Hi, stroke clinics keep asking us for a machine that moves both of a patient's arms when the patient only thinks of moving them. The EEG set exists: its computer will send you commands over Ethernet. I need the robot, a powered exoskeleton for both arms on its own wheeled stand. The patient sits on a low-backed chair with a table in front, so that side must stay free. It has to move shoulder girdle, shoulder, elbow, forearm and wrist, and feel how hard the patient pushes back.

Count the patient's arm and whatever it holds as 5 kg at the palm. The arm should rise forward to 150 degrees, at 50 degrees a second or better. The elbow should bend to 110 and the forearm turn 70 each way. Shoulder joints sit 1,000 to 1,200 mm above the floor. Upper arms run from 300 to 340 mm, elbow to wrist from 260 to 290. With the arms hanging it may be 950 mm wide at most, for the doors, and it may weigh 150 kg. Staff shove it over thresholds with up to 300 N. In use it mustn't tip forward if someone leans 150 N on its top, even with both arms stretched out and loaded. Supply is 230 V, 1,000 W. Work to IEC 60601-1 and IEC 80601-2-78. After a stop or a power cut the arms must hold, and staff must be able to let them down.

We'll build 20 a year. I'd like parts and shop hours under 60,000 euros each, so don't plan on expensive tooling. We're a normal medical device maker: machine shop, sheet metal and welding, printers, paint and electronics assembly in house. Foundries, moulders, composite shops, extruders, grinders and gear cutters are a phone call away.

---

**What the patient's arm asks of the joints**

1. **Load cases.** Shoulder to palm is 315 + 280 + 95 = 690 mm, and 735 mm at the longest setting. Held level, 5 kg gives 5 × 9.81 × 0.735 = 36 N m at the shoulder. The links beyond it add about 20 N m, so the shoulder sees about 54 N m normally and 56 at the longest setting. The first girdle axis lies 178 mm further in and sees about 91 to 95 N m.

**Keeping metal away from head and table**

2. **A stand behind the patient.** An overhead frame needs legs beside the chair or table. A cabinet behind the chair leaves the front free and puts its weight opposite the outstretched arms.

3. **Three oblique shoulder axes.** J3, J4 and J5 meet in the patient's shoulder joint, 60° apart. With right angles between them, J4 would stand upright over the shoulder. At 90° of abduction its drive would point 239 mm inward, past the midline, which is only 228 mm away. The oblique drive, with its drum of 47.5 mm radius, then reaches (239 + 47.5) × 0.707 = 203 mm inward and lies behind the shoulder.

4. **Two girdle axes.** J1 lifts the shoulder. J2 stands 262 mm behind it and swings it sideways, which also suits different shoulder widths. Fore and aft the shoulder hardly moves: 262 × (1 − cos 20°) = 16 mm.

5. **Lift.** It carries about 47 kg with both payloads, or 460 N. A bought medical column with a self-locking screw, 2,000 N and 260 mm of stroke does this without a development of our own.

**One drive layout, built 240 times a year**

6. **Own drives for J1 to J6.** Twelve per machine justify turned housings round bought motors and gears. Finished actuators of this size would strain the cost aim. Each drive has a frameless motor, a 160:1 strain wave gear, a crossed roller bearing, a spring-applied brake and encoders on both motor and output. A 13 mm bore passes every plug.

7. **Need against rating.** The gear sets the rating, except at J1, whose gear would bear 118 N m at its speed. The 0.75 N m motor gives 120 N m through 160:1 before losses.

| Axis | Needs, N m | Rated, N m |
|---|---|---|
| J1 | 91 to 95 | 100 |
| J2, girdle raised: 90 × sin 20° | 31 to 32 | 34 |
| J3 to J5, at most | 54 to 56 | 52, at 50°/s 59 |
| J6 | 25 | 28 |
| J7, wrist bent: 49 N × 0.092 m | 4.5 | 5.5 |
| J8, J9: 49 N × 0.095 m, and the hand | 5 | 6 |

   At 90°/s the elbow's motor turns at 2,400 rpm, where its gear's 28 N m falls to about 26. At 50°/s the shoulder's motors turn at 1,333 rpm, where the same life allows 52 × (2,000 / 1,333)^(1/3) = 59 N m. J8 and J9 are bought 40 mm actuators: only four are needed, and they are too small to build cheaply.

8. **Stops.** J1 to J6, J8 and J9 end at hardened pins in arc grooves. J7 ends at a screw in a groove. With a shortened forearm, a lug on its runner stops J6 earlier.

**Links that carry drives**

9. **Milled aluminium.** At 20 or 40 a year, patterns and dies don't pay. Most links are 6061. The shoulder bracket, oblique link, bent link and upper arm plate are 7075. At the 120 N m peak, the oblique link is 62 mm wide and 11 mm thick under its board: 120,000 / (62 × 11² / 6) = 96 MPa.

10. **Limb lengths.** The upper arm slides from 295 to 345 mm, elbow to wrist from 255 to 295 mm. Clamp screws run in slots whose ends limit the travel.

**A forearm that goes in from the side**

11. **Open arc.** A closed ring would make staff feed a stiff hand through it. The C-shaped housing leaves a mouth of 2 × 55 × sin 77° = 107 mm. A hardened vee track runs in it between twelve guide wheels. A gearmotor turns it through a 28-tooth pinion on a segment of a 110-tooth gear: 1.5 × 110 / 28 = 5.9 N m before losses.

12. **Feeling the patient.** Six-axis force sensors carry both cuffs and both hand supports.

**Staying upright, and stopping**

13. **Base.** The 12 mm steel plate weighs about 40 kg and lies under 100 mm from the floor. Transformer and battery stand at the rear, and behind them lies a 60 mm square steel bar of 10 kg, against tipping. All four castors lock by two pedals. The push bar stands on a 60 × 6 mm bar welded under the 3 mm deck from wall to wall.

14. **Safety chain.** The stop button opens a two-channel relay and two contactors in series. Motors lose their supply and all nine brakes of each arm close. A separate zone monitor works out the pose and opens the same relay near head, neck, the other arm or the cabinet. A guarded button on each side of the hood frees that arm's brakes from a battery.

15. **Cables.** In each arm one power and one bus trunk run through the drives from board to board. From yoke to cabinet, and from cabinet to wrists, cables hang outside, with slack for the travel of lift and arms.

**How it is made**

- Links, yoke, arc housing: milled; anodised or painted.
- Drive housings, flanges, shafts, caps, bushes: turned, and drilled where screws go.
- Arc track: bearing steel, hardened and ground. Pinion: hobbed brass.
- Cabinet: laser-cut and rolled steel sheet, welded, powder coated. Handles: bent tube.
- Ballast: square steel bar, sawn, drilled and tapped; painted.
- Covers, guards, cuffs, cradles: printed PA12, which needs no moulds and allows hooked shapes.
- Bought: column, castors, gears, motors, bearings, brakes, encoders, wrist actuators, sensors, supplies.

**Order of assembly**

1. Castors, lock rods, ballast and column go on the base plate.
2. The welded cabinet is lowered over the column; the electrics tray goes in from above, then the hood.
3. Drives are built on the bench. Reader, brake, motor and gear come off again from the rear.
4. From the yoke outward: stop pin, drive, boards and cover, next link. Cables are threaded before each cover closes.
5. Forearms and wrists are built aside and fitted.
6. Cuffs and top bar come last; encoders are zeroed.

**Check against the brief**

- 5 kg at the palm: by estimate the shoulder drives need 54 to 56 N m of their 59 at the 50°/s asked. At 60°/s the gear's life allows just 56. J1, J2 and J6 have under a tenth to spare too, and the links' weight is a guess: the finished arms must be weighed and these sums done again.
- Forward raise 168°, 2° short of the stop: met. Shoulder speed: 60°/s unloaded, over the 50 asked; with the 5 kg it isn't shown until the arms are weighed. The controller holds each arm to 6 A, so not all axes give full torque and speed together.
- Elbow: met, from 123° with the shortest forearm up to 138° at full length. Forearm 78° each way: met.
- Shoulder height 962 to 1,222 mm: met on the castors drawn; larger ones may raise it by 1,000 − 962 = 38 mm at most. Both limb lengths: met.
- Width 861 mm: met. Mass: base plate 40 kg, cabinet, tray and castors 33, electrics 18, column and arms 43, the ballast 10, so about 144 kg by estimate. The larger castors take some of the 6 left; to be weighed.
- Push of 300 N: 300 × 0.228 = 68 N m on the bar's two feet, or 34,000 / 1,330 = 26 MPa in each leg of 32 × 2 mm tube, against 235 for S235: met for the tube. The deck and the single screw under each foot are still to be worked out. Over thresholds: missed, since 60 mm castors climb only low ones: the front pair bears about 60% of the weight, 0.6 × 144 × 9.81 = 850 N, which leaves 30 × (1 − cos 19°) = 1.6 mm from a standstill, and twice the wheel only doubles that. Larger ones must go in and be tested at a walk over the clinics' highest threshold, with a wedge laid before any that stops them; they raise the base plate and swing further out, so shoulder height, tipping and the chair's room must be worked out again.
- Tipping: 150 N on the raised top drums, at about 1.42 m, is 213 N m, and with the girdles lifted, at about 1.5 m, 225; without ballast the weight would hold about 230 by estimate, too little to spare. The 10 kg bar at the rear lies 0.73 m behind the front wheels: 10 × 9.81 × 0.73 = 72 N m more, about 302 in all. To be tested.
- Power: (2 × 6 × 48 + 11.6 × 24) / 0.9 = 950 W. To be tested.
- Shoulder girdle: met up and sideways, missed forward, where it hardly moves. Do your clinics need that too? It would take one more driven axis in each girdle, with its cost and perhaps more weight than the 150 kg leave.
- Chair: its back and rear legs must fit ahead of the cabinet, which begins 115 mm behind the shoulder joints. To be tested.
- Free front, Ethernet socket and force sensing: met. Holding, lowering and both standards: to be tested.
- 60,000 euros: not costed; parts and shop hours must be added up before release. Shared drives, printed covers, milling without tooling and the bought column serve it.

Trade-offs, and hazards that stay open:

- The fixed stops alone let the shoulder drives reach the head. Control and monitor prevent it, or a set screw that limits abduction to 20°. Each of the two must still be proven with the other one failed.
- With both arms out beyond 45° the top drums can meet, so control and monitor keep them apart, or a second set screw that stops each arm at 45°. This needs the same proof.
- Straight down, as the model shows them at the encoders' zero, the wrists would pass the cabinet by a few millimetres and could catch a finger. So control keeps them 50 mm off, and the monitor stops them before 25 mm. Neither acts when staff let an arm down with its brakes released: the instructions for use tell them to leave the wrist a hand's breadth ahead of the cabinet, and nothing else guards the finger then. 4° forward would do, 550 × sin 4° = 38 mm, but nobody can judge that by eye. So the cabinet's front corners must be set back until a hanging wrist leaves 25 mm, or be guarded.
- Some length clamps need a key or spanner.

The model below still lacks the larger castors, the safer cabinet corners and an axis that moves the girdles forward. I won't release it before the castors and corners are in, the open sums and the costs are worked out and you've answered on the girdle.

design.py (build123d, millimetres) builds the pieces and their assembly, and ends with product, the parts list, where each made piece names the folder of its shop programs. Its other words: bodies: what moves as one, the first standing still; joins: how the copies of a body hold; joints: a tree, each at 0 in the pose drawn; stops: copies that meet at the end of a range; couples: gears, screws, belts and cables; rolls: how it runs on the floor; cables: drawn only; order: each copy with the way it comes from, and how far; show: about six seconds of the product at work; along: threaded on before the wire is fixed; yearly: how many are made in a year; spec: the ratings, loads, sizes and flows of such a product; drives: what moves each axis; tools: tool points with their payload. Part 1 of 5:

FILE: design.py
import functools
import math
from dataclasses import dataclass, replace

from build123d import *


# ---------------------------------------------------------------- skeleton
SHOULDER_X, SHOULDER_Z = 228, 1042  # the point in which J3, J4 and J5 meet
ABDUCTION = 1.5  # the arms hang this far out
SHOULDER_ANGLE = 60  # between J3 and J4, and between J4 and J5
J1_X, J1_Y = 50, 233  # output faces of the girdle drives
J2_Y, J2_Z = 262, 974
J3_R, J4_R, J5_R = 218, 141, 104  # output faces from the shoulder centre
J6_R = 97
UPPER_ARM, ARC_AT, WRIST_AT, PALM_AT = 315, 182, 280, 95  # shoulder to elbow, elbow to arc, elbow to wrist, wrist to palm
LIMB_OUT = 28  # the forearm's axis lies this far outside the shoulder centre
LIFT_RANGE, UPPER_RANGE, FORE_RANGE = (-80, 180), (-20, 30), (-25, 15)  # the lowered yoke leaves a finger gap of 25 over the collar
# Stops end J1 to J9 at these ranges. The controller halts 2 degrees short of them, keeps the wrists 50 mm off the cabinet and the two top drums apart, and keeps every link 50 mm off the patient's head and neck.
ELEVATION, PROTRACTION, ABDUCTION_RANGE, ROTATION, FLEXION = (-8, 22), (-20, 20), (-30, 90), (-60, 60), (-50, 170)  # J1 to J5
ELBOW_FLEXION, PRONATION, DEVIATION, WRIST_FLEXION = 140, (-80, 80), (-25, 25), (-35, 75)  # J6 to J9; bent further back, the hand would meet J8's barrel
PAYLOAD = 5

# ---------------------------------------------------------------- cabinet
CABINET_W, CABINET_FRONT, CABINET_REAR, CABINET_R = 544, 115, 950, 50
SKIRT_Z, DECK_Z, SHEET, DECK_T = 78, 500, 1.5, 3
EDGE_BREAK = 0.3  # on the cut edges that a hand meets
BASE_Z, BASE_T, BASE_PLAY = 79, 12, 1  # the cabinet is drawn against its front edge, and has this play at each side and twice it at the rear
BASE_TOP = BASE_Z + BASE_T
BALLAST, BALLAST_Y, BALLAST_SCREW_X = (355, 60, 60), 899, 120  # a steel bar of 10 kg between the tray and the rear wall, against tipping
CABINET_D, CABINET_Y = CABINET_REAR - CABINET_FRONT, (CABINET_REAR + CABINET_FRONT) / 2
SKIRT_PITCH, SKIRT_SCREWS = 87, 5
FRONT_HOLE, CORNER_HOLE = (-219, 480, 4), (17, 491, 3)  # at the front's top corner: x, or degrees round the corner; height; size
CASTOR_X, CASTOR_IN, CASTOR_D, CASTOR_W, CASTOR_TRAIL, CASTOR_HEAD = 220, 36, 60, 24, 20, 52
FORK_HALF = (24, 17)  # at the swivel and at the axle
# Central lock: on each side a hexagon rod runs through the stems of both castors to a pedal behind the cabinet
STEM_D, STEM_PITCH, STEM_TOP_D, STEM_NUT, CAM = 27, 1.5, 25, (41, 12), (16, 12, 11.5, 10)  # nut: across flats, height; cam: size, length, its lobe's reach and half angle
ROD_FLATS, ROD_Z, ROD_ENDS, ROD_HOLE, LOCK_TURN = 11, 112, (135, 990), 14, 30
PEDAL_Y, PEDAL_D, PEDAL_HALF, PEDAL_TOP = 954, 40, 60, 9
HOOD_FRONT, HOOD_REAR, HOOD_H, HOOD_R = 330, 900, 104, 62
HOOD_LUG, HOOD_LUG_L, HOOD_LUG_X, HOOD_SIDE_Y, HOOD_CABLE = 16, 16, 204, 60, (260, 22)
RELEASE_AT, STUD_FOOT, STUD_L = (120, 22), 1, 10  # brake release buttons in the hood's sides, and welded earth studs
HATCH_X, HATCH_Y, HATCH_W, HATCH_D, HATCH_RIM, COLUMN_RIM = 174, 230, 124, 176, 7, 5
STOP_AT, UP_AT, DOWN_AT = (-25, 22), (35, 16), (2, 60)  # buttons, from the middle of their plates
BUNDLE_D, CORD_D, GREY_D, TRUNK_D = 12, 8, 4, 3.6  # an arm's pale bundle, the black cables, the grey lead, the trunks in the arms
CROSSING, TIE_D, TIE_TAIL = ((-86, 240, 591), (-90, 244.5, 585.5)), 1.2, (-124, 240, 562)  # the left and the right wrist's cable are tied together beside the column
SLACK_X, SLACK_BACK = 284, (720, 600)  # the right and the left wrist's cable hang back so far beside the cabinet
BUSHINGS = [((32, -18), BUNDLE_D), ((32, 12), BUNDLE_D), ((-20, -22), CORD_D), ((-20, 8), CORD_D)]  # in the cable plate: a bundle for each arm, and a cable for each wrist
BUSHING_WALL, BUSHING_FLAT, BUSHING_HEAD, BUSHING_TAIL = 3, 0.7, 7, 11
PANEL_HOLE, GROMMET_AT, GROMMET_HOLE = 16.2, (-14, 46), 8  # the grey lead's grommet lies behind the stop button
PUSH_BAR_X, PUSH_BAR_Y, PUSH_BAR_H, PUSH_BAR_D, PUSH_BAR_R = 153, 924, 222, 32, 80
TOP_BAR_X, TOP_BAR_Y, TOP_BAR_Z, TOP_BAR_H, TOP_BAR_D, TOP_BAR_R = 125, 312, 1098, 57, 22, 44
BAR_WALL, SPIGOT_L, PUSH_FOOT_H = 2, 12, 6
BACKING_W, BACKING_T, BACKING_PLAY = 60, 6, 0.3  # under the push bar, from side wall to side wall
FAN, FAN_T, FAN_PITCH, FAN_AT = 120, 25, 105, (-110, 380)
INLET_AT, INLET_CUT, INLET_PITCH, SOCKET_AT = (130, 190), (27.5, 47.5), 40, (130, 280)  # IEC 60320 C14 inlet
TRAY_W, TRAY_D, TRAY_Y, TRAY_T, TRAY_LIFT = 424, 500, 615, 5, 10
TRAY_TOP = BASE_TOP + TRAY_LIFT + TRAY_T
# On the tray: middle, and the case's length, width and height.
UNITS = {"Motor supply": ((-135, 122), (225, 124, 41)), "Logic supply": ((-135, -127), (215, 115, 30)), "Computer": ((10, -33), (190, 130, 55)), "Zone monitor": ((97, -33), (120, 36, 90)),
         "Braking module": ((150, -35), (150, 60, 40)), "Backup battery": ((-10, 160), (134, 110, 115))}  # battery and transformer stand at the rear, against tipping
UNIT_EAR, TOROID_AT, TOROID_D, TOROID_H = 7, (132, 160), 160, 77
RAIL_AT, RAIL_L = (68, -196), 280  # DIN rail 35 x 7.5
RAIL_UNITS = {"Safety relay": ((-112,), 22.5, 100, 110), "Contactor": ((-76, -29), 45, 80, 86), "Lift driver": ((15,), 35, 90, 60), "Terminal block": ((78,), 78, 50, 42)}  # places, width, length, height

# ---------------------------------------------------------------- column and yoke
COLUMN_Y, COLUMN_W, COLUMN_D, COLUMN_FACET, COLUMN_WALL, COLUMN_GAP, COLUMN_SEAM = 213, 106, 94, 9, 3, 1, 16  # a bought lifting column
COLUMN_TOP, COLLAR_H, COLLAR_LIP, COLLAR_WALL, COLLAR_EDGE = 744, 15, 6, 2.5, 1
INNER_FOOT, YOKE_Z = 425, 855
PORT_X, PORT_Y, SHOE_H = 37, 31, 20  # the M8 threads in its end plates, and its lower guide
NECK_H, NECK_HALF, NECK_FOOT, NECK_WAIST = 62, 94, 50, (63, 30)
YOKE_T, YOKE_R = 14.5, 49.5
YOKE_BOARD_Z, CENTRE_SCREW_Z, PORTS = 964, 930, {"bundle": (13, BUNDLE_D), "lead": (25.5, CORD_D)}  # ports: place, and the largest cable
BEAM_T, BEAM_W = 8, 28
CLAMP_Y, CLAMP_W, CLAMP_H, CLAMP_FOOT, CLAMP_SCREW_X = 48, 12, 17, 4.5, 38  # holds the cables on the beam
CENTRE_R, CENTRE_FRONT, CENTRE_CORNER, CENTRE_WALL = 49.5, 125, 14, 2
CENTRE_BEVEL, CENTRE_FACE = 10, (40, 33, 5)  # a bevel leaves a flat face that narrows downward: its radius, its half width below, and the bevel under it

# ---------------------------------------------------------------- girdle and shoulder
WALL, PRINT_EDGE = 2.5, 1  # of the printed covers, and the round on a printed edge that would run out sharp
HUB_R, SEAT_R, GROOVE_W, GROOVE_DEPTH, HUB_CAP_T, BUTTON_D = 39, 42, 9, 8, 3, 22
GIRDLE_REACH = SHOULDER_X - J1_X
GIRDLE_FRONT, GIRDLE_REAR, GIRDLE_END, GIRDLE_TOP, GIRDLE_LOW = 4, 22, 111, 20, -104  # the plate, from J1's output face
GIRDLE_HUB_R, GIRDLE_BOSS_R = 36, 49  # the boss reaches out to the stop pin
GIRDLE_BOLTS, GIRDLE_SCREWS, GIRDLE_BOARD, GIRDLE_BOARD_SUNK = (58, 92), (76, 105), (75, -12), 3
SHELF_T, SHELF_R, SHELF_NECK, SHELF_HALF, SHELF_STEP, TONGUE_HALF, TONGUE_END = 25.5, 43, 62, 24, 34, 9, 131  # from J2's axis
SHELF_COLLAR, SHELF_SCREW_Z, SHELF_FLANK_SCREW = 21.5, 5, 20  # the collar round the drive stiffens its seat
GIRDLE_AXIS_Y, GIRDLE_AXIS_Z = J2_Y - J1_Y, J2_Z - SHOULDER_Z
BOX_HALF, BOX_END, BOX_TOP, BOX_LOW, BOX_SPLIT = 28, 119, 26, -116, 50
DUCT_AT, DUCT_ANGLE, DUCT_R = 46, 60, 16
SKIRT_R, SKIRT_TOP, SKIRT_LOW, J2_DRUM_R, J2_DRUM_L, J2_DRUM_WALL = 46, -68.5, -93, 42, 83, 1.7
SKIRT_BEVEL, SKIRT_BLEND = 3, 20  # along its lower edge, and where that edge turns down to the box
BRACKET_HALF, BRACKET_R, BRACKET_T, FOOT_T = 31, 43, 15.5, 10
CHEEK_FROM, CHEEK_TOP, CHEEK_GAP = -12, 22, 19  # two cheeks run from the foot up round the drive
J3_DRUM_R, J4_DRUM_R, DRUM_L = 46, 47.5, 98
OBLIQUE_HALF, OBLIQUE_T, OBLIQUE_HUB_T, OBLIQUE_BOARD, OBLIQUE_SCREW, DUCT_H = 31, 14, 18, 92, 132, 52
OBLIQUE_COLLAR_R = 44  # under the top drum the link keeps its full thickness, as a collar round the drive
DUCT_CORNER, EDGE_BOX_AT, EDGE_BOX = 19, 108, (100, 17, 20)
BENT_HALF, BENT_T4, BENT_T5 = 31, 15, 16
OBLIQUE_BEND, BENT_BEND = (10, 14), (3, 13)  # radii inside and outside
OBLIQUE_EDGE, OBLIQUE_EDGE_RUN = 3, (40, 134)  # the chamfers along its inner face
LID, LID_SCREWS, LID_PLAY, SADDLE_L = (45, 100, 14, 3.4), ((54, 80), 9), 0.2, 6  # over the bent link's cable groove: from, to, half width, pocket's depth; its screws
SET_STOPS, SET_STOP_R, SET_STOP_LEAD = (20, 45), 34, 8  # screwed in, a set screw in J3's hub meets the stop pin at this abduction: at 20 no drive reaches the head, at 45 the top drums stay apart

# ---------------------------------------------------------------- arm: x runs down the limb, z outward from the shoulder centre
PLATE_T, PLATE_GAP = 7, 0.5
UPPER_HALF, UPPER_END, RIB_W, RIB_TOP = 27, 225, 8, 124
UPPER_ROOT = (20, 30, 46, 35.5)  # the ribs join in a block round the drive: its tips, widest place, end and half width
UPPER_RUN_OUT = 20  # the radius in which the block rises from its tips
ROOT_R, ROOT_FILLET = 42.5, 3  # a block's wall round its drive, and the fillet at its foot
UPPER_BOARDS, UPPER_SCREWS, UPPER_SCREW_Z = (89, 172), (54, 131, 172), 118
ARM_DRUM_R, SHOULDER_DRUM_END, ELBOW_DRUM_END = 43.5, 202, 188
UPPER_ROWS = [(0, 197, 40, 22), (50, 196, 38, 24), (104, 191, 37, 26), (154, 183, 36.5, 26), (205, 178, 36.5, 26), (250, 177, 36.5, 26)]  # along, height, half width, corner
SEAM = [(242, 111), (238, 140), (221, 178)]
SLIDE_HALF, SLIDE_TOP, LIP_END, CROSS_RIB, CROSS_RIB_TOP = 33, -236, -101, -57, 115  # from the elbow
SLIDE_TIP, SLIDE_SHOULDER = 14, 16  # radii: the top's flanks slope at 45 degrees, and clear the bent link when the shortest arm is raised right up
SIDE_RIB_FROM, SLIDE_ROOT_TOP = -115, 112  # side ribs and a block round the drive stiffen the slide
SLIDE_ROOT_TIPS, SLIDE_RUN_OUT = -26, 14  # the block's tips, and the radius in which it rises from them
GIB_SCREWS = (-180, -150, -120)  # in the lips: they take up the slide's play
ELBOW_NECK = (-130, 173.5, 33, 23.5)
LOCKS, CLAMP_BAR = (-218, -165), (76, 20, 6)
CUFF_AT, SENSOR_D, SENSOR_T, SENSOR_PCD, ADAPTER_D, ADAPTER_T = -85, 48, 12, 34, 50, 5
SENSOR_LEAD, LEAD_SLEEVE = (-44, 22), (3.2, 8)  # the hole passes the lead's plug, and a slit sleeve fills it
CUFF_OUT, CUFF_R, CUFF_WALL, CUFF_L, CUFF_ARC, PAD_T, PAD_ARC, PAD_L = 22, 52, 3.5, 195, 88, 5, 124, 188
CUFF_WING = ((0, 20), (40, 60))  # below this edge only the foam stands, and gives way to the bent forearm
STRAP_W, STRAP_T, STRAP_LAP, STRAPS, SLOT_ANGLE = 38, 2, 90, (-58, 45), 72  # a strap's ends overlap by so many degrees
TAPE_AT, TAPE_ARC, TAPE_L, TAPE_T = (35, -25), 11, 100, 0.8  # hook and loop behind the pad
FORE_T, FORE_HALF, FORE_END, FORE_GROOVE, FORE_LOCKS = 10, 26, 134, 2, (92, 110)
RUNNER_HALF, RUNNER_T, RUNNER_TOP, RUNNER_FOOT, FOOT_HALF = 18, 9, 84, 165, 29
RUNNER_LUG = (91, -11.5, 14)  # middle and radius: on a shortened forearm it meets the elbow slide's edge, and stops the elbow earlier, at 125 degrees when shortest
CABLE_WELL = (51, 16)  # place and size: the trunk leaves its groove here, sideways, clear of the bent elbow and of the runner
ELBOW_CLEAR, ELBOW_ANGLES, LEVER_ANGLE = 38, (-90, -45, 45, 90), 60
SLEEVE = (46, 126, 151, 28.5, 21)  # from, to, height, half width, corner
FORE_COVER, FORE_LIP = (109, 176, 156, 32, 24), (10, 2, 0.5)  # its mouth tapers to the sleeve: over this length, to stand so far proud of it, with this gap
COLLAR = (175, 213, 168, 44, 34)

# ---------------------------------------------------------------- forearm arc and wrist
ARC_IN, ARC_OUT, ARC_H, ARC_WALL, ARC_TOP, ARC_HALF, ARC_EDGE = 55, 96, 25, 2, 6, 103, 1.5
CARRIAGE_HALF, CARRIAGE_END = 40, 126
GUARD_IN, GUARD_T, GUARD_GAP, GUARD_R, GUARD_ANGLES, GUARD_POST = 80, 2, 0.5, 89, (36, 75), (116, 30)  # the floor under the teeth, and its screws
WHEEL_GUARD_Z, WHEEL_GUARD_R, WHEEL_GUARD_ANGLES = 20, 60.5, (36.5, 73.5)  # the floor under the inner wheels, and its screws
MOUTH_ARC, MOUTH_GAP = 4, 0.8  # the guards' end walls: degrees thick, and their gap round track and gear
LEAD_IN_FROM, LEAD_IN = 95, 1  # from this angle to its ends the track narrows by so much a side, and finds the wheels' grooves
TRACK_R, TRACK_ARC, TRACK_HALF, VEE_HALF, VEE_Z, TRACK_TOP, GEAR_Z, GEAR_T, GEAR_IN = 76, 102, 3, 4.5, 10.7, 8, 18, 6.5, 70
WHEEL_D, WHEEL_W, WHEEL_ROOT, WHEELS_IN, WHEELS_OUT = 14.8, 6.4, 5.9, (-92, -55, -18, 18, 55, 92), (-88, -52, -16, 16, 52, 88)  # guide wheel size 0
MODULE, ARC_TEETH, PINION_TEETH, BACKLASH = 1.5, 110, 28, 0.1
PINION_AT = MODULE * (ARC_TEETH + PINION_TEETH) / 2
GEAR_SCREWS, BRACKET_SCREWS = (-90, -50, 50, 90), (-14, 0, 14)
STOP_GROOVE, STOP_DEPTH = 5.5, 3  # the middle bracket screw runs in it, and ends the arc's travel just past its range
FORE_MOTOR_D, FORE_MOTOR_L, FORE_MOTOR_PCD, FORE_SHAFT = 32, 76, 26, 6
WRIST_R, WRIST_T, J8_OUT, J9_BACK = 20, 8, 70, 66  # actuators' faces from the wrist centre
BARREL_D, BARREL_L, BARREL_CAP_L, BARREL_PCD, WRIST_HUB_D, WRIST_HUB_PCD = 40, 32, 22, 33, 19, 13
WRIST_LINK_T, WRIST_BEND_R, PLUG_L = 9, 20, 26
WRIST_PLUG, CORD_PLUG = (9, 6), (12, 9)  # across the body, and across the strain relief's end
OUTLET_Z, OUTLET_L, OUTLET_TURN = 21, 14, 15  # J8's plug is angled: its outlet points to the rear, and so many degrees outward
WRIST_PIN, WRIST_PIN_L, WRIST_PIN_R = 3, 12, 13  # the hardened stop pins of J8 and J9
HAND_LINK_T, HAND_LINK_HALF, HAND_HEAD_R, HAND_PLATE_OUT, HAND_PLATE_T, HAND_PLATE_R, HAND_ARM_HALF = 7, 15, 17, 44, 8, 30, 12
HAND_SLEEVE, HAND_IN = (57, 99, 21, 25, 3), 3  # from, to, radius, half the straight, thickness
BRIDGE_T, BRIDGE_END = 4, 6  # the sleeve passes under a bridge as wide as the cradle's plate
HAND_ROWS = [(100, 0, 25, 48), (122, 4, 28, 48), (144, 10, 23, 45), (168, 13, 14, 41)]  # down, out, half thickness, half width

# ---------------------------------------------------------------- driver board
BOARD_L, BOARD_W, BOARD_R, BOARD_T, BOARD_HOLES, BOARD_STACK = 64, 54, 3, 1.6, (56, 46), 35
SOCKETS = {"power in": (-28, -1, 19), "power out": (28, -1, 19), "bus in": (-20.7, -1, 10), "bus out": (20.7, -1, 10),
           "motor": (0, 3, 19), "signal": (-4, -22.5, 9), "sensor": (16, -22.5, 9)}  # where the wires leave the mated plugs

# ---------------------------------------------------------------- joint drives: z runs from the output face to the rear
FLANGE_T, BEARING_Z, BEARING_W, CUP_Z, PILOT_H = 5, 5.5, 10, 18.5, 2
PINCH = 0.15  # the roller bearing's seats are this much shallower than its nominal width, so that the screws clamp rings that are 0.1 under it too
SEAL_Z, SEAL_GROOVE = 2.8, 2.3  # the O-ring is squeezed by a tenth
HOUSING_Z, COVER_SCREW_Z = PLATE_GAP + PLATE_T, 20
COVER_ANGLES = (45, 90, 135, -45, -90, -135)
STOP_PIN, STOP_PIN_L, STOP_REACH, PIN_ANGLES = 5, 18, 4.5, (-90, 0, 90)  # pressed through the plate: behind it a dowel for the housing, before it the joint's stop
TUBE_D, TUBE_BORE, TUBE_Z, BUSH_D, BUSH_Z = 15, 13, 5, 26, 4  # every plug of the arm passes the bore
SHAFT_BORE, SHAFT_NOSE, SHAFT_TAIL, SHAFT_FLAT = 16, 24, 19, 0.5
ROTOR_BEARING, TUBE_BEARING, LIP_SEAL_W, WAVE_SPRING = (25, 32, 4), (15, 21, 4), 3, (28.5, 31.5)  # 6705 and 6702
H7, K5 = 0.03, 0.01  # a seat over, and a journal over, the bought part's size
# From the motor shield's front face:
SHIELD_T, FRONT_BEARING, WINDING, STACK, ROTOR, REAR_BEARING, TUBE_BEARING_Z = 2, 1, (6, 25), (10.5, 20.5), (8.5, 22.5), 20.7, 18
BEARING_LIP, SHAFT_COLLAR = 29.5, 27  # the shoulders for a rotor bearing's outer and inner ring
RETAINER_D, RETAINER_T, RETAINER_PCD, RETAINER_SUNK, RETAINER_PINCH = 46, 2, 40, 3, 0.1  # clamps the front bearing, which takes the gear's thrust both ways
RETAINER_Z = FRONT_BEARING + ROTOR_BEARING[2]
MOTOR_SPLIT, CAP_DISH, CAP_SPIGOT, CAP_RIM, CAP_FLOOR, SPRING_T, BOSS_D, LEAD_SLOT = 15.5, 23, 26, (27.5, 30), 26.5, 0.8, 36, 5.2
# From the brake's front face. The two encoder rings lie one inside the other behind the brake, and the reader goes on last:
BRAKE_L, RING_SEATS, RING_BORES, RING_DS, RING_FACE, RING_GAP = 11, (8, 12.5), (18, 14.5), (37, 27), 13.4, 0.4
READER_T, READER_TOP, TUBE_END = 1.6, 16.6, 15.6


@dataclass(frozen=True)
class Frame:
    """The diameters of one size of drive."""
    size: int  # of the strain wave gear
    od: float
    seat: float  # circular spline and stator
    bearing: tuple  # crossed roller bearing: bore, outside
    flange: float
    pilot: float
    places: int  # on the output's screw circle: one is the dowel, one the cable groove
    spline: tuple  # circular spline: screw circle, screws, angle of the first
    pitch_d: float
    boss: tuple  # flexspline: boss, bore, screw circle, screws, their size
    air_gap: float
    rotor_bore: float
    brake: float

    out_pcd = property(lambda f: f.flange - 8)
    mount_pcd = property(lambda f: f.od - 7)
    cap_pcd = property(lambda f: (f.od + f.seat) / 2)
    cap_spigot = property(lambda f: f.seat - 3)
    brake_pcd = property(lambda f: f.brake - 6)
    lead_r = property(lambda f: f.seat / 2 - 5)


@dataclass(frozen=True)
class Drive:
    """One kind of joint drive."""
    name: str
    frame: Frame
    cup: float  # from the flexspline's output face to the circular spline
    width: float  # of the circular spline
    boss_t: float
    screws: tuple  # lengths: through the boss, through the circular spline
    ratio: int
    rated: float
    peak: float

    spline_z = property(lambda d: CUP_Z + d.cup)
    shield_z = property(lambda d: d.spline_z + d.width)
    end_z = property(lambda d: d.shield_z + CAP_FLOOR + TUBE_END)


LARGE = Frame(20, 80, 70, (40, 65), 60, 42, 16, (62, 12, 7.5), 50.8, (32, 16, 24, 8, 5), 51, 40, 48)
HEAVY = Frame(25, 94, 85, (45, 70), 65, 47, 16, (77, 16, 0), 63.5, (40, 20, 30, 8, 6), 62, 50, 60)
# The gears are rated 87, 52 and 28 N m at 2000 rpm, and bear 140, 64 and 34 on average. J1 and J2 turn theirs at 800 rpm, where the same life allows a third more.
GIRDLE = Drive("Girdle", HEAVY, 24, 10, 5, (16, 20), 160, 100, 180)  # J1
SHOULDER = Drive("Shoulder", LARGE, 21.3, 7.5, 4, (14, 16), 160, 52, 120)  # J3 to J5
ELBOW = Drive("Elbow", LARGE, 8, 6, 2.5, (12, 12), 160, 28, 64)  # J6
SLOW_ELBOW = replace(ELBOW, rated=34)  # J2

# ---------------------------------------------------------------- threads
PITCH = {2: 0.4, 2.5: 0.45, 3: 0.5, 4: 0.7, 5: 0.8, 6: 1, 8: 1.25, 10: 1.5}
CORE = {2: 1.6, 2.5: 2.05, 3: 2.5, 4: 3.3, 5: 4.2, 6: 5, 8: 6.8, 10: 8.5}
CLEAR = {2: 2.4, 2.5: 2.9, 3: 3.4, 4: 4.5, 5: 5.5, 6: 6.6, 8: 9, 10: 11}
HEAD = {2: 3.8, 2.5: 4.5, 3: 5.5, 4: 7, 5: 8.5, 6: 10, 8: 13}
COUNTERBORE = {2: 4.4, 2.5: 5, 3: 6, 4: 8, 5: 9.5, 6: 11, 8: 14}
KEY = {2: 1.5, 2.5: 2, 3: 2.5, 4: 3, 5: 4, 6: 5, 8: 6}
BUTTON = {3: (5.7, 1.65, 2), 4: (7.6, 2.2, 2.5), 5: (9.5, 2.75, 3), 6: (10.5, 3.3, 4)}  # head, height, key
NUT = {3: (5.5, 2.4), 4: (7, 3.2), 5: (8, 4.7), 8: (13, 6.8)}  # across flats, height
COVER_SEAT, COVER_THREAD, DOWEL, DOWEL_L = 1.5, 7.5, 3, 10

UP, DOWN = (Align.CENTER, Align.CENTER, Align.MIN), (Align.CENTER, Align.CENTER, Align.MAX)
FLIP = Rot(180, 0, 0)


# ================================================================ features that many pieces have
def cos(a):
    return math.cos(math.radians(a))


def sin(a):
    return math.sin(math.radians(a))


def facing(at, way, x=None):
    """A place whose z points along way."""
    return Location(Plane(at, x_dir=x, z_dir=way))


def circle_of(pcd, angles, z, way=1):
    """Places on a screw circle, facing up or down."""
    return [facing((pcd / 2 * cos(a), pcd / 2 * sin(a), z), (0, 0, way)) for a in angles]


def spaced(count, start=0):
    return [start + k * 360 / count for k in range(count)]


def corners(dx, dy, z, way=1):
    return [facing((i * dx / 2, j * dy / 2, z), (0, 0, way)) for i in (-1, 1) for j in (-1, 1)]


def under(frame, places):
    return [frame * p for p in places]


def raised(places, height):
    return [p * Pos(0, 0, height) for p in places]


def turned_over(places, depth):
    """The same holes seen from the face that lies depth below."""
    return [p * Pos(0, 0, -depth) * FLIP for p in places]


def drill(places, d, depth):
    with Locations(*places):
        Cylinder(d / 2, depth, align=DOWN, mode=Mode.SUBTRACT)


def tap(places, size, depth, through=False):
    """A thread, and under a blind one the run-out of its core drill."""
    drill(places, size, depth)
    if not through:
        drill(places, CORE[size], depth + 2 * PITCH[size])


def counterbore(places, size, depth, sunk=None):
    drill(places, CLEAR[size], depth)
    drill(places, COUNTERBORE[size], sunk or size + 0.2)


def disc(d, low, high, mode=Mode.ADD, at=(0, 0)):
    with Locations((*at, low)):
        Cylinder(d / 2, high - low, align=UP, mode=mode)


def block(x, y, z, mode=Mode.ADD):
    with Locations((min(x), min(y), min(z))):
        Box(abs(x[1] - x[0]), abs(y[1] - y[0]), abs(z[1] - z[0]), align=Align.MIN, mode=mode)


def cut_corners(points):
    """A third number at a corner chamfers it."""
    out = []
    for before, (x, y, *size), after in zip([points[-1], *points], points, [*points[1:], points[0]]):
        here = Vector(x, y)
        out += [tuple(here + (Vector(*p[:2]) - here).normalized() * size[0])[:2] for p in (before, after)] if size else [(x, y)]
    return out


def outline(points, plane=Plane.XY):
    """A sketch through corners; a third number rounds the corner."""
    with BuildSketch(plane) as sketch:
        with BuildLine():
            Polyline(*[p[:2] for p in points], close=True)
        make_face()
        for x, y, *radius in points:
            if radius:
                fillet(sketch.vertices().sort_by_distance((x, y, 0))[0], radius[0])
    return sketch.sketch


def half_section(points):
    """The section of a turned piece, as (diameter, z) or (diameter, z, chamfer)."""
    return outline(cut_corners([(d / 2, *rest) for d, *rest in points]), Plane.XZ)


def keyhole(radius, half, length, blend=12, round_end=False, plane=Plane.XY):
    """A round end on the origin with a narrower strip along x."""
    with BuildSketch(plane) as sketch:
        Circle(radius)
        Rectangle(length - half * round_end, 2 * half, align=(Align.MIN, Align.CENTER))
        if round_end:
            with Locations((length - half, 0)):
                Circle(half)
        fillet([v for v in sketch.vertices() if 0 < v.X < radius and abs(abs(v.Y) - half) < 0.01], blend)
    return sketch.sketch


def sector(inner, outer, half, z=0, start=0):
    """Part of a ring, half degrees to each side of start."""
    with BuildSketch(Plane.XY.offset(z)) as sketch:
        Circle(outer)
        Circle(inner, mode=Mode.SUBTRACT)
        with BuildLine():
            Polyline((0, 0), *[(2 * outer * cos(start + half * k / 3), 2 * outer * sin(start + half * k / 3)) for k in range(-3, 4)], close=True)
        make_face(mode=Mode.INTERSECT)
    return sketch.sketch


def arch(x, low, high, half, corner):
    """The section of a limb's cover at x: open toward the patient, round-shouldered outside."""
    return outline([(-half, low), (half, low), (half, high, corner), (-half, high, corner)], Plane.YZ.offset(x))


def drum(radius, low, high, edge):
    """A can about z, its far edge rounded."""
    with BuildPart() as can:
        revolve(outline([(0, low), (radius, low), (radius, high, edge), (0, high)], Plane.XZ), Axis.Z)
    return can.part


def break_edges(builder, way):
    """Chamfers the rim and the openings of the outermost faces that look that way, but not their round holes."""
    faces = builder.faces().filter_by(Plane((0, 0, 0), z_dir=way)).group_by(Axis((0, 0, 0), way))[-1]
    chamfer([edge for edge in faces.edges() if not edge.is_closed], EDGE_BREAK)


def edges_round(builder, centre, radius):
    """The edges that lie on an upright cylinder."""
    return [e for e in builder.edges() if abs(math.dist(tuple(e @ 0.5)[:2], centre) - radius) < 0.01]


def cover_screws(places, skin, reach=16):
    """Bosses from the skin down to what the cover is screwed to, counterbored for M3 button heads."""
    for place in places:
        add(skin & Solid.make_cylinder(4.5, reach).moved(place))
    drill(raised(places, COVER_SEAT + reach), 6.2, reach)
    drill(raised(places, COVER_SEAT), CLEAR[3], COVER_SEAT + 1)


def board_holes(frame):
    return under(frame, corners(*BOARD_HOLES, 0))


def board_seat(frame, depth, width=BOARD_W + 4, sunk=0):
    """A pocket under a driver board that leaves a land for each of its screws."""
    if sunk:
        with BuildSketch(Plane(frame)) as recess:
            RectangleRounded(BOARD_L + 4, width, 5.5)
        extrude(recess.sketch, sunk, mode=Mode.SUBTRACT)
    with BuildSketch(Plane(frame)) as pocket:
        RectangleRounded(BOARD_L + 4, BOARD_HOLES[1] - 9, 5.5)
        RectangleRounded(BOARD_HOLES[0] - 9, width, 5.5)
    extrude(pocket.sketch, -depth, mode=Mode.SUBTRACT)
    tap(board_holes(frame), 3, COVER_THREAD)


def mount_holes(f, z):
    return circle_of(f.mount_pcd, spaced(8, 22.5), z, -1)


def output_holes(f, z):
    return circle_of(f.out_pcd, [a for a in spaced(f.places) if a not in (0, 180)], z, -1)


def output_dowel(f, z, way):
    return circle_of(f.out_pcd, [180], z, way)


def housing_screws(f, angles):
    return [facing((f.od / 2 * cos(a), f.od / 2 * sin(a), COVER_SCREW_Z), (cos(a), sin(a), 0)) for a in angles]


def drive_seat(f, frame=Location(), pocket=0, pins=(0,)):
    """What carries a drive: the bore that its seal runs in, the recess that clamps its bearing, its screws, its stop pin, and room for its housing."""
    bore, seat, rear = f.flange + 0.4, f.bearing[1] + H7, HOUSING_Z
    way = half_section([(0, PLATE_GAP), (bore + 1, PLATE_GAP), (bore, PLATE_GAP + 0.5), (bore, BEARING_Z - 0.5), (bore + 1, BEARING_Z), (seat, BEARING_Z), (seat, rear - 0.5), (seat + 1, rear), (0, rear)])
    if pocket:
        drill([frame * Pos(0, 0, rear + pocket)], f.od + 1, pocket)
    revolve(way.moved(frame), Axis(frame), mode=Mode.SUBTRACT)
    counterbore(under(frame, mount_holes(f, PLATE_GAP)), 3, PLATE_T)
    drill(under(frame, circle_of(f.mount_pcd, pins, rear)), STOP_PIN - 2 * K5, PLATE_T)


def stop_groove(frame, radius, ends, pin=STOP_PIN, open_by=0, depth=STOP_REACH + 0.5):
    """The way of a stop pin in the face that turns past it: the pin meets its ends at these two angles."""
    with BuildSketch(Plane(frame)) as way:
        add(sector(radius - 0.3, radius + 0.3 + open_by, abs(ends[1] - ends[0]) / 2, start=sum(ends) / 2))
        offset(amount=pin / 2 + 0.05)
    extrude(way.sketch, -depth, mode=Mode.SUBTRACT)


def stop_rebate(frame, ends, radius=LARGE.mount_pcd / 2):
    """A stop groove that is open toward the hub's rim."""
    stop_groove(frame, radius, ends, open_by=HUB_R - radius)


def stopped_chamfer(start, end, size):
    """Along x on a lower edge; it runs out in the cutter's cone."""
    with Locations(start, end):
        Cone(size, 0, size, align=UP, mode=Mode.SUBTRACT)
    extrude(outline([(-size, 0), (size, 0), (0, size)], Plane.YZ).moved(Pos(start)), (end - start).length, dir=(1, 0, 0), mode=Mode.SUBTRACT)


def hub_grip(thickness):
    """What is left of a hub under its screws' heads."""
    return 11.5 if thickness >= 15 else 6.5 if thickness >= 10 else thickness


def drive_hub(f, thickness, frame=Location(), groove=0, sunk=True):
    """What a drive turns: the bore on its pilot, its screws and dowel, and a groove that long for the cable."""
    far_end = [(f.pilot, 0.5 - thickness), (f.pilot + 1, -thickness)] if sunk else [(f.pilot, -thickness)]
    bore = half_section([(0, 0), (f.pilot + 1, 0), (f.pilot, -0.5), *far_end, (0, -thickness)])
    revolve(bore.moved(frame), Axis(frame), mode=Mode.SUBTRACT)
    holes = under(frame, output_holes(f, -thickness))
    drill(holes, CLEAR[3], thickness)
    if sunk:
        drill(holes, COUNTERBORE[3], thickness - hub_grip(thickness))
    drill(under(frame, output_dowel(f, 0, 1)), DOWEL + 0.05, thickness)
    if groove:
        with BuildSketch(Plane(frame)) as way:
            with Locations((groove / 2, 0)):
                SlotOverall(groove, GROOVE_W)
        extrude(way.sketch, -min(GROOVE_DEPTH, thickness - 3.5), mode=Mode.SUBTRACT)


def band(path, thickness, plane=Plane.XY):
    """The section of a strap along its middle line."""
    with BuildSketch(plane) as section:
        trace(path, thickness)
    return section.sketch


def mirrored(piece, plane=Plane.YZ):
    with BuildPart() as other:
        mirror(piece, about=plane)
    return other.part


def gear_outline(teeth, z):
    """Involute teeth of 20 degrees, one of them on +x."""
    pitch = MODULE * teeth / 2
    base, root, tip = pitch * cos(20), pitch - 1.25 * MODULE, pitch + MODULE
    involute = lambda r: math.degrees(math.tan(a := math.acos(min(base / r, 1))) - a)
    half = lambda r: math.degrees((math.pi * MODULE / 2 - BACKLASH) / 2 / pitch) + involute(pitch) - involute(r)
    at = lambda r, a: Vector(r * cos(a), r * sin(a), z)
    heel, toe = root + 0.3 * MODULE, math.degrees(0.17 * MODULE / root)
    edges = []
    for a in spaced(teeth):
        for side in (-1, 1):
            edges += [Edge.make_line(at(root, a + side * (half(heel) + toe)), at(heel, a + side * half(heel))), Edge.make_three_point_arc(*[at(r, a + side * half(r)) for r in (heel, pitch, tip)])]
        edges += [Edge.make_line(at(tip, a - half(tip)), at(tip, a + half(tip))), Edge.make_line(at(root, a + half(heel) + toe), at(root, a + 360 / teeth - half(heel) - toe))]
    return Face(Wire(edges))


# ================================================================ standard parts
@functools.cache
def make_cap_screw(size, length):  # ISO 4762
    with BuildPart() as screw:
        revolve(half_section([(0, -length), (size, -length, 0.12 * size), (size, 0), (HEAD[size], 0), (HEAD[size], size), (0, size)]), Axis.Z)
        with BuildSketch(Plane.XY.offset(size)):
            RegularPolygon(KEY[size] / 2, 6, major_radius=False)
        extrude(amount=-0.55 * size, mode=Mode.SUBTRACT)
    return screw.part


@functools.cache
def make_button_screw(size, length):  # ISO 7380
    head, high, key = BUTTON[size]
    with BuildPart() as screw:
        revolve(half_section([(0, -length), (size, -length, 0.12 * size), (size, 0), (head, 0), (head, 0.2 * high), (0.55 * head, high), (0, high)]), Axis.Z)
        with BuildSketch(Plane.XY.offset(high)):
            RegularPolygon(key / 2, 6, major_radius=False)
        extrude(amount=-0.65 * high, mode=Mode.SUBTRACT)
    return screw.part


@functools.cache
def make_hex_screw(size, length):  # ISO 4017
    with BuildPart() as screw:
        revolve(half_section([(0, -length), (size, -length, 0.12 * size), (size, 0), (0, 0)]), Axis.Z)
        with BuildSketch():
            RegularPolygon(HEAD[size] / 2, 6, major_radius=False)
        extrude(amount=2 * size / 3)
    return screw.part


@functools.cache
def make_set_screw(size, length):  # ISO 4026
    with BuildPart() as screw:
        revolve(half_section([(0, -length), (size, -length, 0.15 * size), (size, 0), (0, 0)]), Axis.Z)
        with BuildSketch():
            RegularPolygon(size / 4, 6, major_radius=False)
        extrude(amount=-size / 2, mode=Mode.SUBTRACT)
    return screw.part


@functools.cache
def make_nut(size):  # ISO 4032
    flats, high = NUT[size]
    with BuildPart() as nut:
        with BuildSketch():
            RegularPolygon(flats / 2, 6, major_radius=False)
            Circle(size / 2, mode=Mode.SUBTRACT)
        extrude(amount=high)
    return nut.part


@functools.cache
def make_dowel(d, length):  # ISO 2338 and ISO 8734
    with BuildPart() as pin:
        revolve(half_section([(0, 0), (d, 0, 0.3), (d, length, 0.3), (0, length)]), Axis.Z)
    return pin.part


@functools.cache
def make_ring(bore, od, width):
    """A spacer or a washer."""
    with BuildPart() as ring:
        disc(od, 0, width)
        Hole(bore / 2)
    return ring.part


@functools.cache
def make_standoff(length):
    """Hexagon standoff, M3 male and female."""
    with BuildPart() as post:
        with BuildSketch():
            RegularPolygon(2.75, 6, major_radius=False)
        extrude(amount=length)
        disc(3, -6, 0)
        drill([Pos(0, 0, length)], 3, 8)
    return post.part


@functools.cache
def make_bearing_ring(sizes, outer):
    """One ring of a sealed ball bearing. The seals are drawn with the outer one, and the balls as its ridge in the inner one's raceway."""
    bore, od, width = sizes
    land, wall, mid = bore + 0.32 * (od - bore), od - 0.32 * (od - bore), width / 2
    raceway = lambda d: [(d, mid - 0.8), (d - 1, mid - 0.3), (d - 1, mid + 0.3), (d, mid + 0.8)]
    with BuildPart() as ring:
        if outer:
            revolve(half_section([(wall, 0), (od, 0, 0.3), (od, width, 0.3), (wall, width), (wall, width - 0.3), (land + 0.1, width - 0.3), *raceway(land + 0.1)[::-1], (land + 0.1, 0.3), (wall, 0.3)]), Axis.Z)
        else:
            revolve(half_section([(bore, 0, 0.3), (land, 0), *raceway(land), (land, width), (bore, width, 0.3)]), Axis.Z)
    return ring.part


# ================================================================ joint drives
def spline_holes(f, z):
    return circle_of(f.spline[0], spaced(*f.spline[1:]), z)


def cup_holes(f, z):
    return circle_of(f.boss[2], spaced(f.boss[3]), z)


def cap_holes(f, z):
    return circle_of(f.cap_pcd, spaced(4, 45), z)


def brake_holes(f, z):
    return circle_of(f.brake_pcd, spaced(3, 30), z)


def retainer_holes(z):
    return circle_of(RETAINER_PCD, spaced(4, 45), z, -1)


@functools.cache
def make_drive_housing(d):
    f, front, end, shoulder = d.frame, HOUSING_Z + PINCH, d.shield_z + MOTOR_SPLIT, BEARING_Z + BEARING_W
    seat, bearing, lip, room = f.seat + H7, f.bearing[1] + H7, f.bearing[1] - 12, math.ceil(f.pitch_d) + 3
    pins, pin_depth = circle_of(f.mount_pcd, PIN_ANGLES, front, -1), STOP_PIN_L - STOP_REACH - HOUSING_Z + 0.5
    with BuildPart() as housing:
        revolve(half_section([(bearing, front, 0.5), (f.od, front, 0.5), (f.od, end, 0.5), (seat, end, 0.5), (seat, d.spline_z), (room, d.spline_z, 0.5),
                              (room, CUP_Z - 0.5), (lip, CUP_Z - 0.5), (lip, shoulder, 0.3), (bearing, shoulder)]), Axis.Z)
        tap(mount_holes(f, front), 3, COVER_THREAD)
        drill(pins, STOP_PIN + 0.05, pin_depth)
        drill(pins, STOP_PIN - 0.2, pin_depth + 1)
        tap(spline_holes(f, d.spline_z), 3, max(6, d.screws[1] - SHIELD_T - d.width + 1))
        tap(cap_holes(f, end), 2.5, 6.5)
        tap(housing_screws(f, COVER_ANGLES), 3, COVER_THREAD)
    return housing.part


@functools.cache
def make_motor_housing(f):
    """The stator is bonded against its shoulder and stands out as its pilot; both come off the gear together."""
    seat, rear = f.seat + H7, f.cap_spigot + H7
    with BuildPart() as housing:
        revolve(half_section([(seat, MOTOR_SPLIT, 0.3), (f.od, MOTOR_SPLIT, 0.3), (f.od, CAP_RIM[0], 0.3), (rear, CAP_RIM[0], 0.5), (rear, STACK[1]), (seat, STACK[1])]), Axis.Z)
        drill(cap_holes(f, CAP_RIM[0]), 2.7, CAP_RIM[0] - MOTOR_SPLIT)
    return housing.part


@functools.cache
def make_output_flange(f):
    journal, top, groove = f.bearing[0] + K5, BEARING_Z + BEARING_W - PINCH, f.flange - SEAL_GROOVE  # the groove takes an O-ring of 1.5
    with BuildPart() as flange:
        revolve(half_section([(BUSH_D, -PILOT_H, 0.3), (f.pilot - 0.03, -PILOT_H, 0.5), (f.pilot - 0.03, 0), (f.flange, 0, 0.3), (f.flange, SEAL_Z - 1), (groove, SEAL_Z - 1), (groove, SEAL_Z + 1), (f.flange, SEAL_Z + 1), (f.flange, FLANGE_T, 0.3),
                              (journal + 8, FLANGE_T), (journal + 8, BEARING_Z), (journal, BEARING_Z), (journal, top, 0.5), (f.boss[1], top, 0.3), (f.boss[1], TUBE_Z),
                              (TUBE_BORE + 0.4, TUBE_Z), (TUBE_BORE + 0.4, BUSH_Z), (BUSH_D, BUSH_Z)]), Axis.Z)
        tap(output_holes(f, 0), 3, FLANGE_T, through=True)  # threadlocker seals these against the grease
        drill(output_dowel(f, 0, -1), DOWEL - 2 * K5, FLANGE_T)
        tap(cup_holes(f, top), f.boss[4], f.boss[4] + 3.5)
    return flange.part


@functools.cache
def make_cable_bush():
    """A knurled trumpet in the flange's mouth, over which the cables bend."""
    with BuildPart() as bush:
        revolve(half_section([(BUSH_D - 2, -PILOT_H), (BUSH_D + 0.08, -PILOT_H), (BUSH_D + 0.08, BUSH_Z, 0.5), (TUBE_BORE + 0.2, BUSH_Z), (TUBE_BORE + 0.2, BUSH_Z - 1)]), Axis.Z)
    return bush.part


@functools.cache
def make_clamp_disc(f):
    """Holds the bearing's inner ring, and keeps the flexspline's diaphragm free."""
    low = BEARING_Z + BEARING_W
    with BuildPart() as clamp:
        revolve(half_section([(f.boss[1], low, 0.3), (f.bearing[0] + 7, low), (f.bearing[0] + 7, CUP_Z - 0.5), (f.boss[0], CUP_Z - 0.5), (f.boss[0], CUP_Z), (f.boss[1], CUP_Z)]), Axis.Z)
        drill(cup_holes(f, CUP_Z), CLEAR[f.boss[4]], CUP_Z - low)
    return clamp.part


@functools.cache
def make_motor_shield(f):
    """Parts the grease from the motor, and seats the front rotor bearing."""
    seat, boss, top = ROTOR_BEARING[1] + 0.01, RETAINER_D + 1, RETAINER_Z - RETAINER_PINCH
    with BuildPart() as shield:
        revolve(half_section([(BEARING_LIP, 0), (f.seat, 0, 0.3), (f.seat, SHIELD_T), (boss, SHIELD_T), (boss, top, 0.3), (seat, top, 0.3), (seat, FRONT_BEARING), (BEARING_LIP, FRONT_BEARING)]), Axis.Z)
        drill(spline_holes(f, SHIELD_T), CLEAR[3], SHIELD_T)
        counterbore(retainer_holes(0), 2, top, RETAINER_SUNK)
    return shield.part


@functools.cache
def make_bearing_retainer():
    with BuildPart() as plate:
        disc(RETAINER_D, 0, RETAINER_T)
        Hole(BEARING_LIP / 2)
        tap(retainer_holes(0), 2, RETAINER_T, through=True)
    return plate.part

@functools.cache
def make_rotor_shaft(d):
    """In its wide bore lie the lip seal that keeps the gear's grease from the brake, and the bearing that centres the cable tube."""
    nose, journal, hub, tail, ring = SHAFT_NOSE - 0.04, ROTOR_BEARING[0] + K5, d.frame.rotor_bore - 0.04, SHAFT_TAIL - 0.06, RING_BORES[0] + 0.03  # bonded, pressed, bonded, sliding, pressed
    collar, wide, floor = SHAFT_COLLAR, TUBE_BEARING[1] + H7, TUBE_BEARING_Z + TUBE_BEARING[2]
    step, web = FRONT_BEARING + 0.2, RETAINER_Z + RETAINER_T + 0.5
    front, rear, ring_z, end = RETAINER_Z, REAR_BEARING + ROTOR_BEARING[2], CAP_FLOOR + RING_SEATS[0], CAP_FLOOR + BRAKE_L + 1
    with BuildPart() as shaft:
        revolve(half_section([(wide, -d.width, 0.3), (nose, -d.width, 0.3), (nose, step), (journal, step, 0.2), (journal, front), (collar, front), (collar, web), (hub + 3, web), (hub + 3, ROTOR[0]),
                              (hub, ROTOR[0]), (hub, REAR_BEARING - 1, 0.5), (collar, REAR_BEARING - 1), (collar, REAR_BEARING), (journal, REAR_BEARING), (journal, rear + 0.3, 0.3), (tail, rear + 0.3),
                              (tail, ring_z), (ring, ring_z), (ring, end, 0.3), (SHAFT_BORE, end), (SHAFT_BORE, floor + 0.5), (wide - 2, floor + 0.5), (wide - 2, floor), (wide, floor)]), Axis.Z)
        for seat, along in ((nose, (-d.width, step)), (tail, (CAP_FLOOR, end))):  # flats for the wave generator and the brake disc
            block((seat / 2 - SHAFT_FLAT, seat), (-seat, seat), along, Mode.SUBTRACT)
    return shaft.part


@functools.cache
def make_lip_seal():
    bore, od, _ = TUBE_BEARING
    with BuildPart() as seal:
        revolve(half_section([(od + 0.1, 0, 0.3), (od + 0.1, LIP_SEAL_W), (bore + 3, LIP_SEAL_W), (bore + 2, LIP_SEAL_W - 0.6), (bore - 0.1, 0.8), (bore - 0.1, 0.3), (bore + 1.2, 0.3), (bore + 3, 1.8), (od - 1.6, 1.8), (od - 1.6, 0)]), Axis.Z)
    return seal.part


@functools.cache
def make_rear_cap(f):
    """Dished into the winding: the rear bearing lies inside the rotor, the brake in the dish."""
    seat, floor, dish = ROTOR_BEARING[1] + H7, REAR_BEARING + ROTOR_BEARING[2] + SPRING_T, f.brake + 4
    with BuildPart() as cap:
        revolve(half_section([(seat, REAR_BEARING, 0.3), (BOSS_D, REAR_BEARING, 0.3), (BOSS_D, CAP_DISH), (dish, CAP_DISH, 0.3), (dish, CAP_SPIGOT), (f.cap_spigot, CAP_SPIGOT, 0.3), (f.cap_spigot, CAP_RIM[0]), (f.od, CAP_RIM[0]),
                              (f.od, CAP_RIM[1], 0.3), (f.brake + 0.2, CAP_RIM[1], 0.3), (f.brake + 0.2, CAP_FLOOR), (seat - 4.5, CAP_FLOOR), (seat - 4.5, floor), (seat, floor)]), Axis.Z)
        drill(cap_holes(f, CAP_RIM[1]), CLEAR[2.5], CAP_RIM[1] - CAP_RIM[0])
        tap(brake_holes(f, CAP_FLOOR), 2.5, CAP_FLOOR - CAP_DISH, through=True)
        with BuildSketch(Plane.XY.offset(CAP_SPIGOT)):  # the motor's lead is laid in from the rim
            with Locations((f.lead_r + 10, 0)):
                SlotCenterToCenter(20, LEAD_SLOT)
        extrude(amount=CAP_RIM[1] - CAP_SPIGOT, mode=Mode.SUBTRACT)
    return cap.part


@functools.cache
def make_cable_tube(d):
    """Centres the flexspline, shields the cables from the rotor, and brings the output's angle to the rear."""
    pilot, journal, ring, ring_z = d.frame.boss[1] - 0.03, TUBE_D - 0.02, RING_BORES[1] + 0.03, d.shield_z + CAP_FLOOR + RING_SEATS[1]
    with BuildPart() as tube:
        revolve(half_section([(TUBE_BORE, TUBE_Z), (pilot, TUBE_Z, 0.3), (pilot, CUP_Z + 2, 0.2), (journal, CUP_Z + 2), (journal, ring_z), (ring, ring_z), (ring, d.end_z, 0.2), (TUBE_BORE, d.end_z)]), Axis.Z)
    return tube.part


@functools.cache
def make_roller_ring(f, outer):
    """A ring of the crossed roller bearing; the rollers are drawn as a ridge on the inner one."""
    bore, od = f.bearing
    pitch, ridge, mid = (bore + od) / 2 - 0.5, 2.7, BEARING_W / 2
    with BuildPart() as ring:
        if outer:
            revolve(half_section([(pitch + 0.5, 0), (od, 0, 0.5), (od, BEARING_W, 0.5), (pitch + 0.5, BEARING_W), (pitch + 0.5, mid + ridge), (pitch + 0.5 + 2 * ridge, mid), (pitch + 0.5, mid - ridge)]), Axis.Z)
        else:
            revolve(half_section([(bore, 0, 0.5), (pitch - 0.5, 0), (pitch - 0.5, mid - ridge), (pitch, mid - ridge), (pitch + 2 * ridge, mid), (pitch, mid + ridge), (pitch - 0.5, mid + ridge),
                                  (pitch - 0.5, BEARING_W), (bore, BEARING_W, 0.5)]), Axis.Z)
    return ring.part


@functools.cache
def make_o_ring(f):
    with BuildPart() as ring:
        Torus((f.flange - 2 + 1.5) / 2, 0.75)
    return ring.part


@functools.cache
def make_circular_spline(d):
    with BuildPart() as spline:
        revolve(half_section([(d.frame.pitch_d + 0.1, 0), (d.frame.seat, 0, 0.5), (d.frame.seat, d.width, 0.5), (d.frame.pitch_d + 0.1, d.width)]), Axis.Z)
        drill(spline_holes(d.frame, d.width), 3.5, d.width)
    return spline.part


@functools.cache
def make_flexspline(d):
    (boss, bore, *_), od, top = d.frame.boss, d.frame.pitch_d - 0.4, d.cup + d.width - 0.3
    with BuildPart() as cup:
        revolve(half_section([(bore, 0), (boss, 0), (boss, 0.5), (od - 0.6, 0.5, 1.8), (od - 0.6, d.cup - 0.6), (od, d.cup), (od, top), (od - 1.8, top), (od - 1.8, 1.1, 1.5), (boss, 1.1), (boss, d.boss_t), (bore, d.boss_t)]), Axis.Z)
        drill(cup_holes(d.frame, d.boss_t), CLEAR[d.frame.boss[4]], d.boss_t)
    return cup.part


def bore_flat(bore, low, high):
    block((bore / 2 - SHAFT_FLAT, bore / 2 + 0.5), (-5, 5), (low, high))


@functools.cache
def make_wave_generator(d):
    """Its hub holds the front rotor bearing's inner ring against the shaft's collar."""
    od, race, top = d.frame.pitch_d - 2.5, 0.82 * d.frame.pitch_d, -0.3
    with BuildPart() as plug:
        revolve(half_section([(SHAFT_NOSE, -d.width), (od, -d.width, 0.3), (od, top), (race + 3, top), (race + 3, top - 1), (race - 3, top - 1), (race - 3, top),
                              (SHAFT_COLLAR, top), (SHAFT_COLLAR, FRONT_BEARING), (SHAFT_NOSE, FRONT_BEARING)]), Axis.Z)
        bore_flat(SHAFT_NOSE, -d.width, FRONT_BEARING)
    return plug.part


def slot_copper(f, mode):
    with Locations((0, 0, STACK[0])), PolarLocations(f.air_gap / 2 + 4.3, 18):
        Box(5, 4.5, STACK[1] - STACK[0], align=UP, mode=mode)


@functools.cache
def make_stator(f):
    with BuildPart() as stack:
        disc(f.seat, *STACK)
        Hole(f.air_gap / 2)
        slot_copper(f, Mode.SUBTRACT)
    return stack.part


@functools.cache
def make_winding(f):
    inner, outer = f.air_gap + 2.6, f.seat - 4
    with BuildPart() as coils:
        for root, end in zip(STACK, WINDING):
            revolve(half_section([(inner, root), (outer, root), (outer, end, 1.5), (inner, end, 1.5)]), Axis.Z)
        slot_copper(f, Mode.ADD)
    return coils.part


@functools.cache
def make_rotor(f):
    with BuildPart() as rotor:
        disc(f.air_gap - 1.2, *ROTOR)
        Hole(f.rotor_bore / 2)
        with Locations((0, 0, ROTOR[0])), PolarLocations(f.air_gap / 2 - 0.6, 20):
            Box(4, 0.5, ROTOR[1] - ROTOR[0], align=UP, mode=Mode.SUBTRACT)  # between the magnets
    return rotor.part


@functools.cache
def make_brake_body(f):
    """Friction flange, armature and coil."""
    room = f.brake_pcd - 4.5
    with BuildPart() as body:
        revolve(half_section([(25, 0), (f.brake, 0, 0.3), (f.brake, BRAKE_L, 0.3), (25, BRAKE_L), (25, 3.3), (room, 3.3), (room, 1.5), (25, 1.5)]), Axis.Z)
        drill(brake_holes(f, BRAKE_L), 2.7, BRAKE_L)
    return body.part


@functools.cache
def make_brake_disc(f):
    """It slides on the shaft's flat, between the friction flange and the armature."""
    with BuildPart() as rotor:
        disc(23, 0.5, 7.5)
        disc(f.brake_pcd - 5.5, 1.6, 3.2)
        Hole(SHAFT_TAIL / 2)
        bore_flat(SHAFT_TAIL, 0.5, 7.5)
    return rotor.part


@functools.cache
def make_rotor_ring():
    """An inductive target on an aluminium hub, which the brake's field doesn't disturb."""
    back, floor, room = BRAKE_L + RING_GAP, RING_SEATS[1] - 0.3, RING_DS[1] + 1
    with BuildPart() as ring:
        revolve(half_section([(RING_BORES[0], RING_SEATS[0]), (24, RING_SEATS[0]), (24, back), (RING_DS[0], back), (RING_DS[0], RING_FACE), (room, RING_FACE), (room, floor), (RING_BORES[0], floor)]), Axis.Z)
    return ring.part


@functools.cache
def make_output_ring():
    with BuildPart() as ring:
        disc(RING_DS[1], RING_SEATS[1], RING_FACE)
        disc(TUBE_D + 2, RING_FACE, TUBE_END)
        disc(RING_BORES[1], 0, TUBE_END, Mode.SUBTRACT)
    return ring.part


READER_SOCKET = (16, -11, RING_FACE + RING_GAP + READER_T + 1)


@functools.cache
def make_encoder_reader(f):
    """A board on three spacers."""
    with BuildPart() as reader:
        disc(f.brake, RING_FACE + RING_GAP, RING_FACE + RING_GAP + READER_T)
        disc(TUBE_D + 3, 0, READER_TOP, Mode.SUBTRACT)
        with Locations(*brake_holes(f, BRAKE_L)):
            Cylinder(2.25, READER_TOP - BRAKE_L, align=UP)
        drill(brake_holes(f, READER_TOP), 2.7, READER_TOP)
        with Locations(READER_SOCKET):
            Box(5, 6, 2, align=(Align.MAX, Align.CENTER, Align.CENTER))
    return reader.part


# ================================================================ cabinet: built on the floor's origin
def cabinet_plan(inset, z):
    with BuildSketch(Plane.XY.offset(z)) as plan:
        with Locations((0, CABINET_Y)):
            RectangleRounded(CABINET_W - 2 * inset, CABINET_D - 2 * inset, CABINET_R - inset)
    return plan.sketch


def skirt_screws():
    """On the base plate's front edge."""
    return [facing(((k - (SKIRT_SCREWS - 1) / 2) * SKIRT_PITCH, CABINET_FRONT + SHEET, BASE_Z + BASE_T / 2), (0, -1, 0)) for k in range(SKIRT_SCREWS)]


def cabinet_feet():  # lugs in the cabinet that stand on the base plate
    side, rear = CABINET_W / 2 - SHEET - HOOD_LUG / 2, CABINET_REAR - SHEET - HOOD_LUG / 2
    return [Pos(i * x, y, BASE_TOP) for i in (-1, 1) for x, y in ((side, HOOD_FRONT), (PUSH_BAR_X, rear))]


def corner_hole():
    angle, z, _ = CORNER_HOLE
    return Pos(CABINET_R - CABINET_W / 2, CABINET_FRONT + CABINET_R, z) * Rot(0, 0, -angle) * facing((0, -CABINET_R, 0), (0, -1, 0))


def castor_places():
    return [Pos(i * CASTOR_X, y, BASE_Z) for y in (CABINET_FRONT + CASTOR_IN, CABINET_REAR - CASTOR_IN) for i in (-1, 1)]


def ballast_screws(z, way=1):
    return [facing((i * BALLAST_SCREW_X, BALLAST_Y, z), (0, 0, way)) for i in (-1, 1)]


def tray_screws(z):
    return under(Pos(0, TRAY_Y), corners(TRAY_W - 20, TRAY_D - 20, z))


def port_holes(z, way=1):
    return corners(2 * PORT_X, 2 * PORT_Y, z, way)


def unit_screws(name, z):
    return [Pos(0, j * (UNITS[name][1][0] / 2 + UNIT_EAR), z) for j in (-1, 1)]


def rail_screws(z):
    return [Pos(i * (RAIL_L / 2 - 10), 0, z) for i in (-1, 1)]


EARTH_AT, CABINET_EARTH = Pos(150, 330, BASE_TOP), facing((60, PUSH_BAR_Y, DECK_Z - DECK_T - BACKING_T), (0, 0, -1), (0, -1, 0))


@functools.cache
def make_base_plate():
    with BuildPart() as plate:
        extrude(cabinet_plan(SHEET + BASE_PLAY, BASE_Z).moved(Pos(0, -BASE_PLAY)), BASE_T)
        with BuildSketch(Plane.XY.offset(BASE_Z)):  # the air comes in under the tray
            with Locations((0, TRAY_Y)), GridLocations(45, 200, 6, 2):
                SlotOverall(140, 12, rotation=90)
        extrude(amount=BASE_T, mode=Mode.SUBTRACT)
        drill(raised(castor_places(), BASE_T), STEM_D + 0.5, BASE_T)
        drill(under(Pos(0, COLUMN_Y), port_holes(BASE_TOP)) + ballast_screws(BASE_TOP), CLEAR[8], BASE_T)
        tap([*tray_screws(BASE_TOP), EARTH_AT], 5, BASE_T, through=True)
        tap(skirt_screws(), 4, 12)
        drill(cabinet_feet(), CLEAR[4], BASE_T)
        break_edges(plate, (0, 0, -1))
    return plate.part
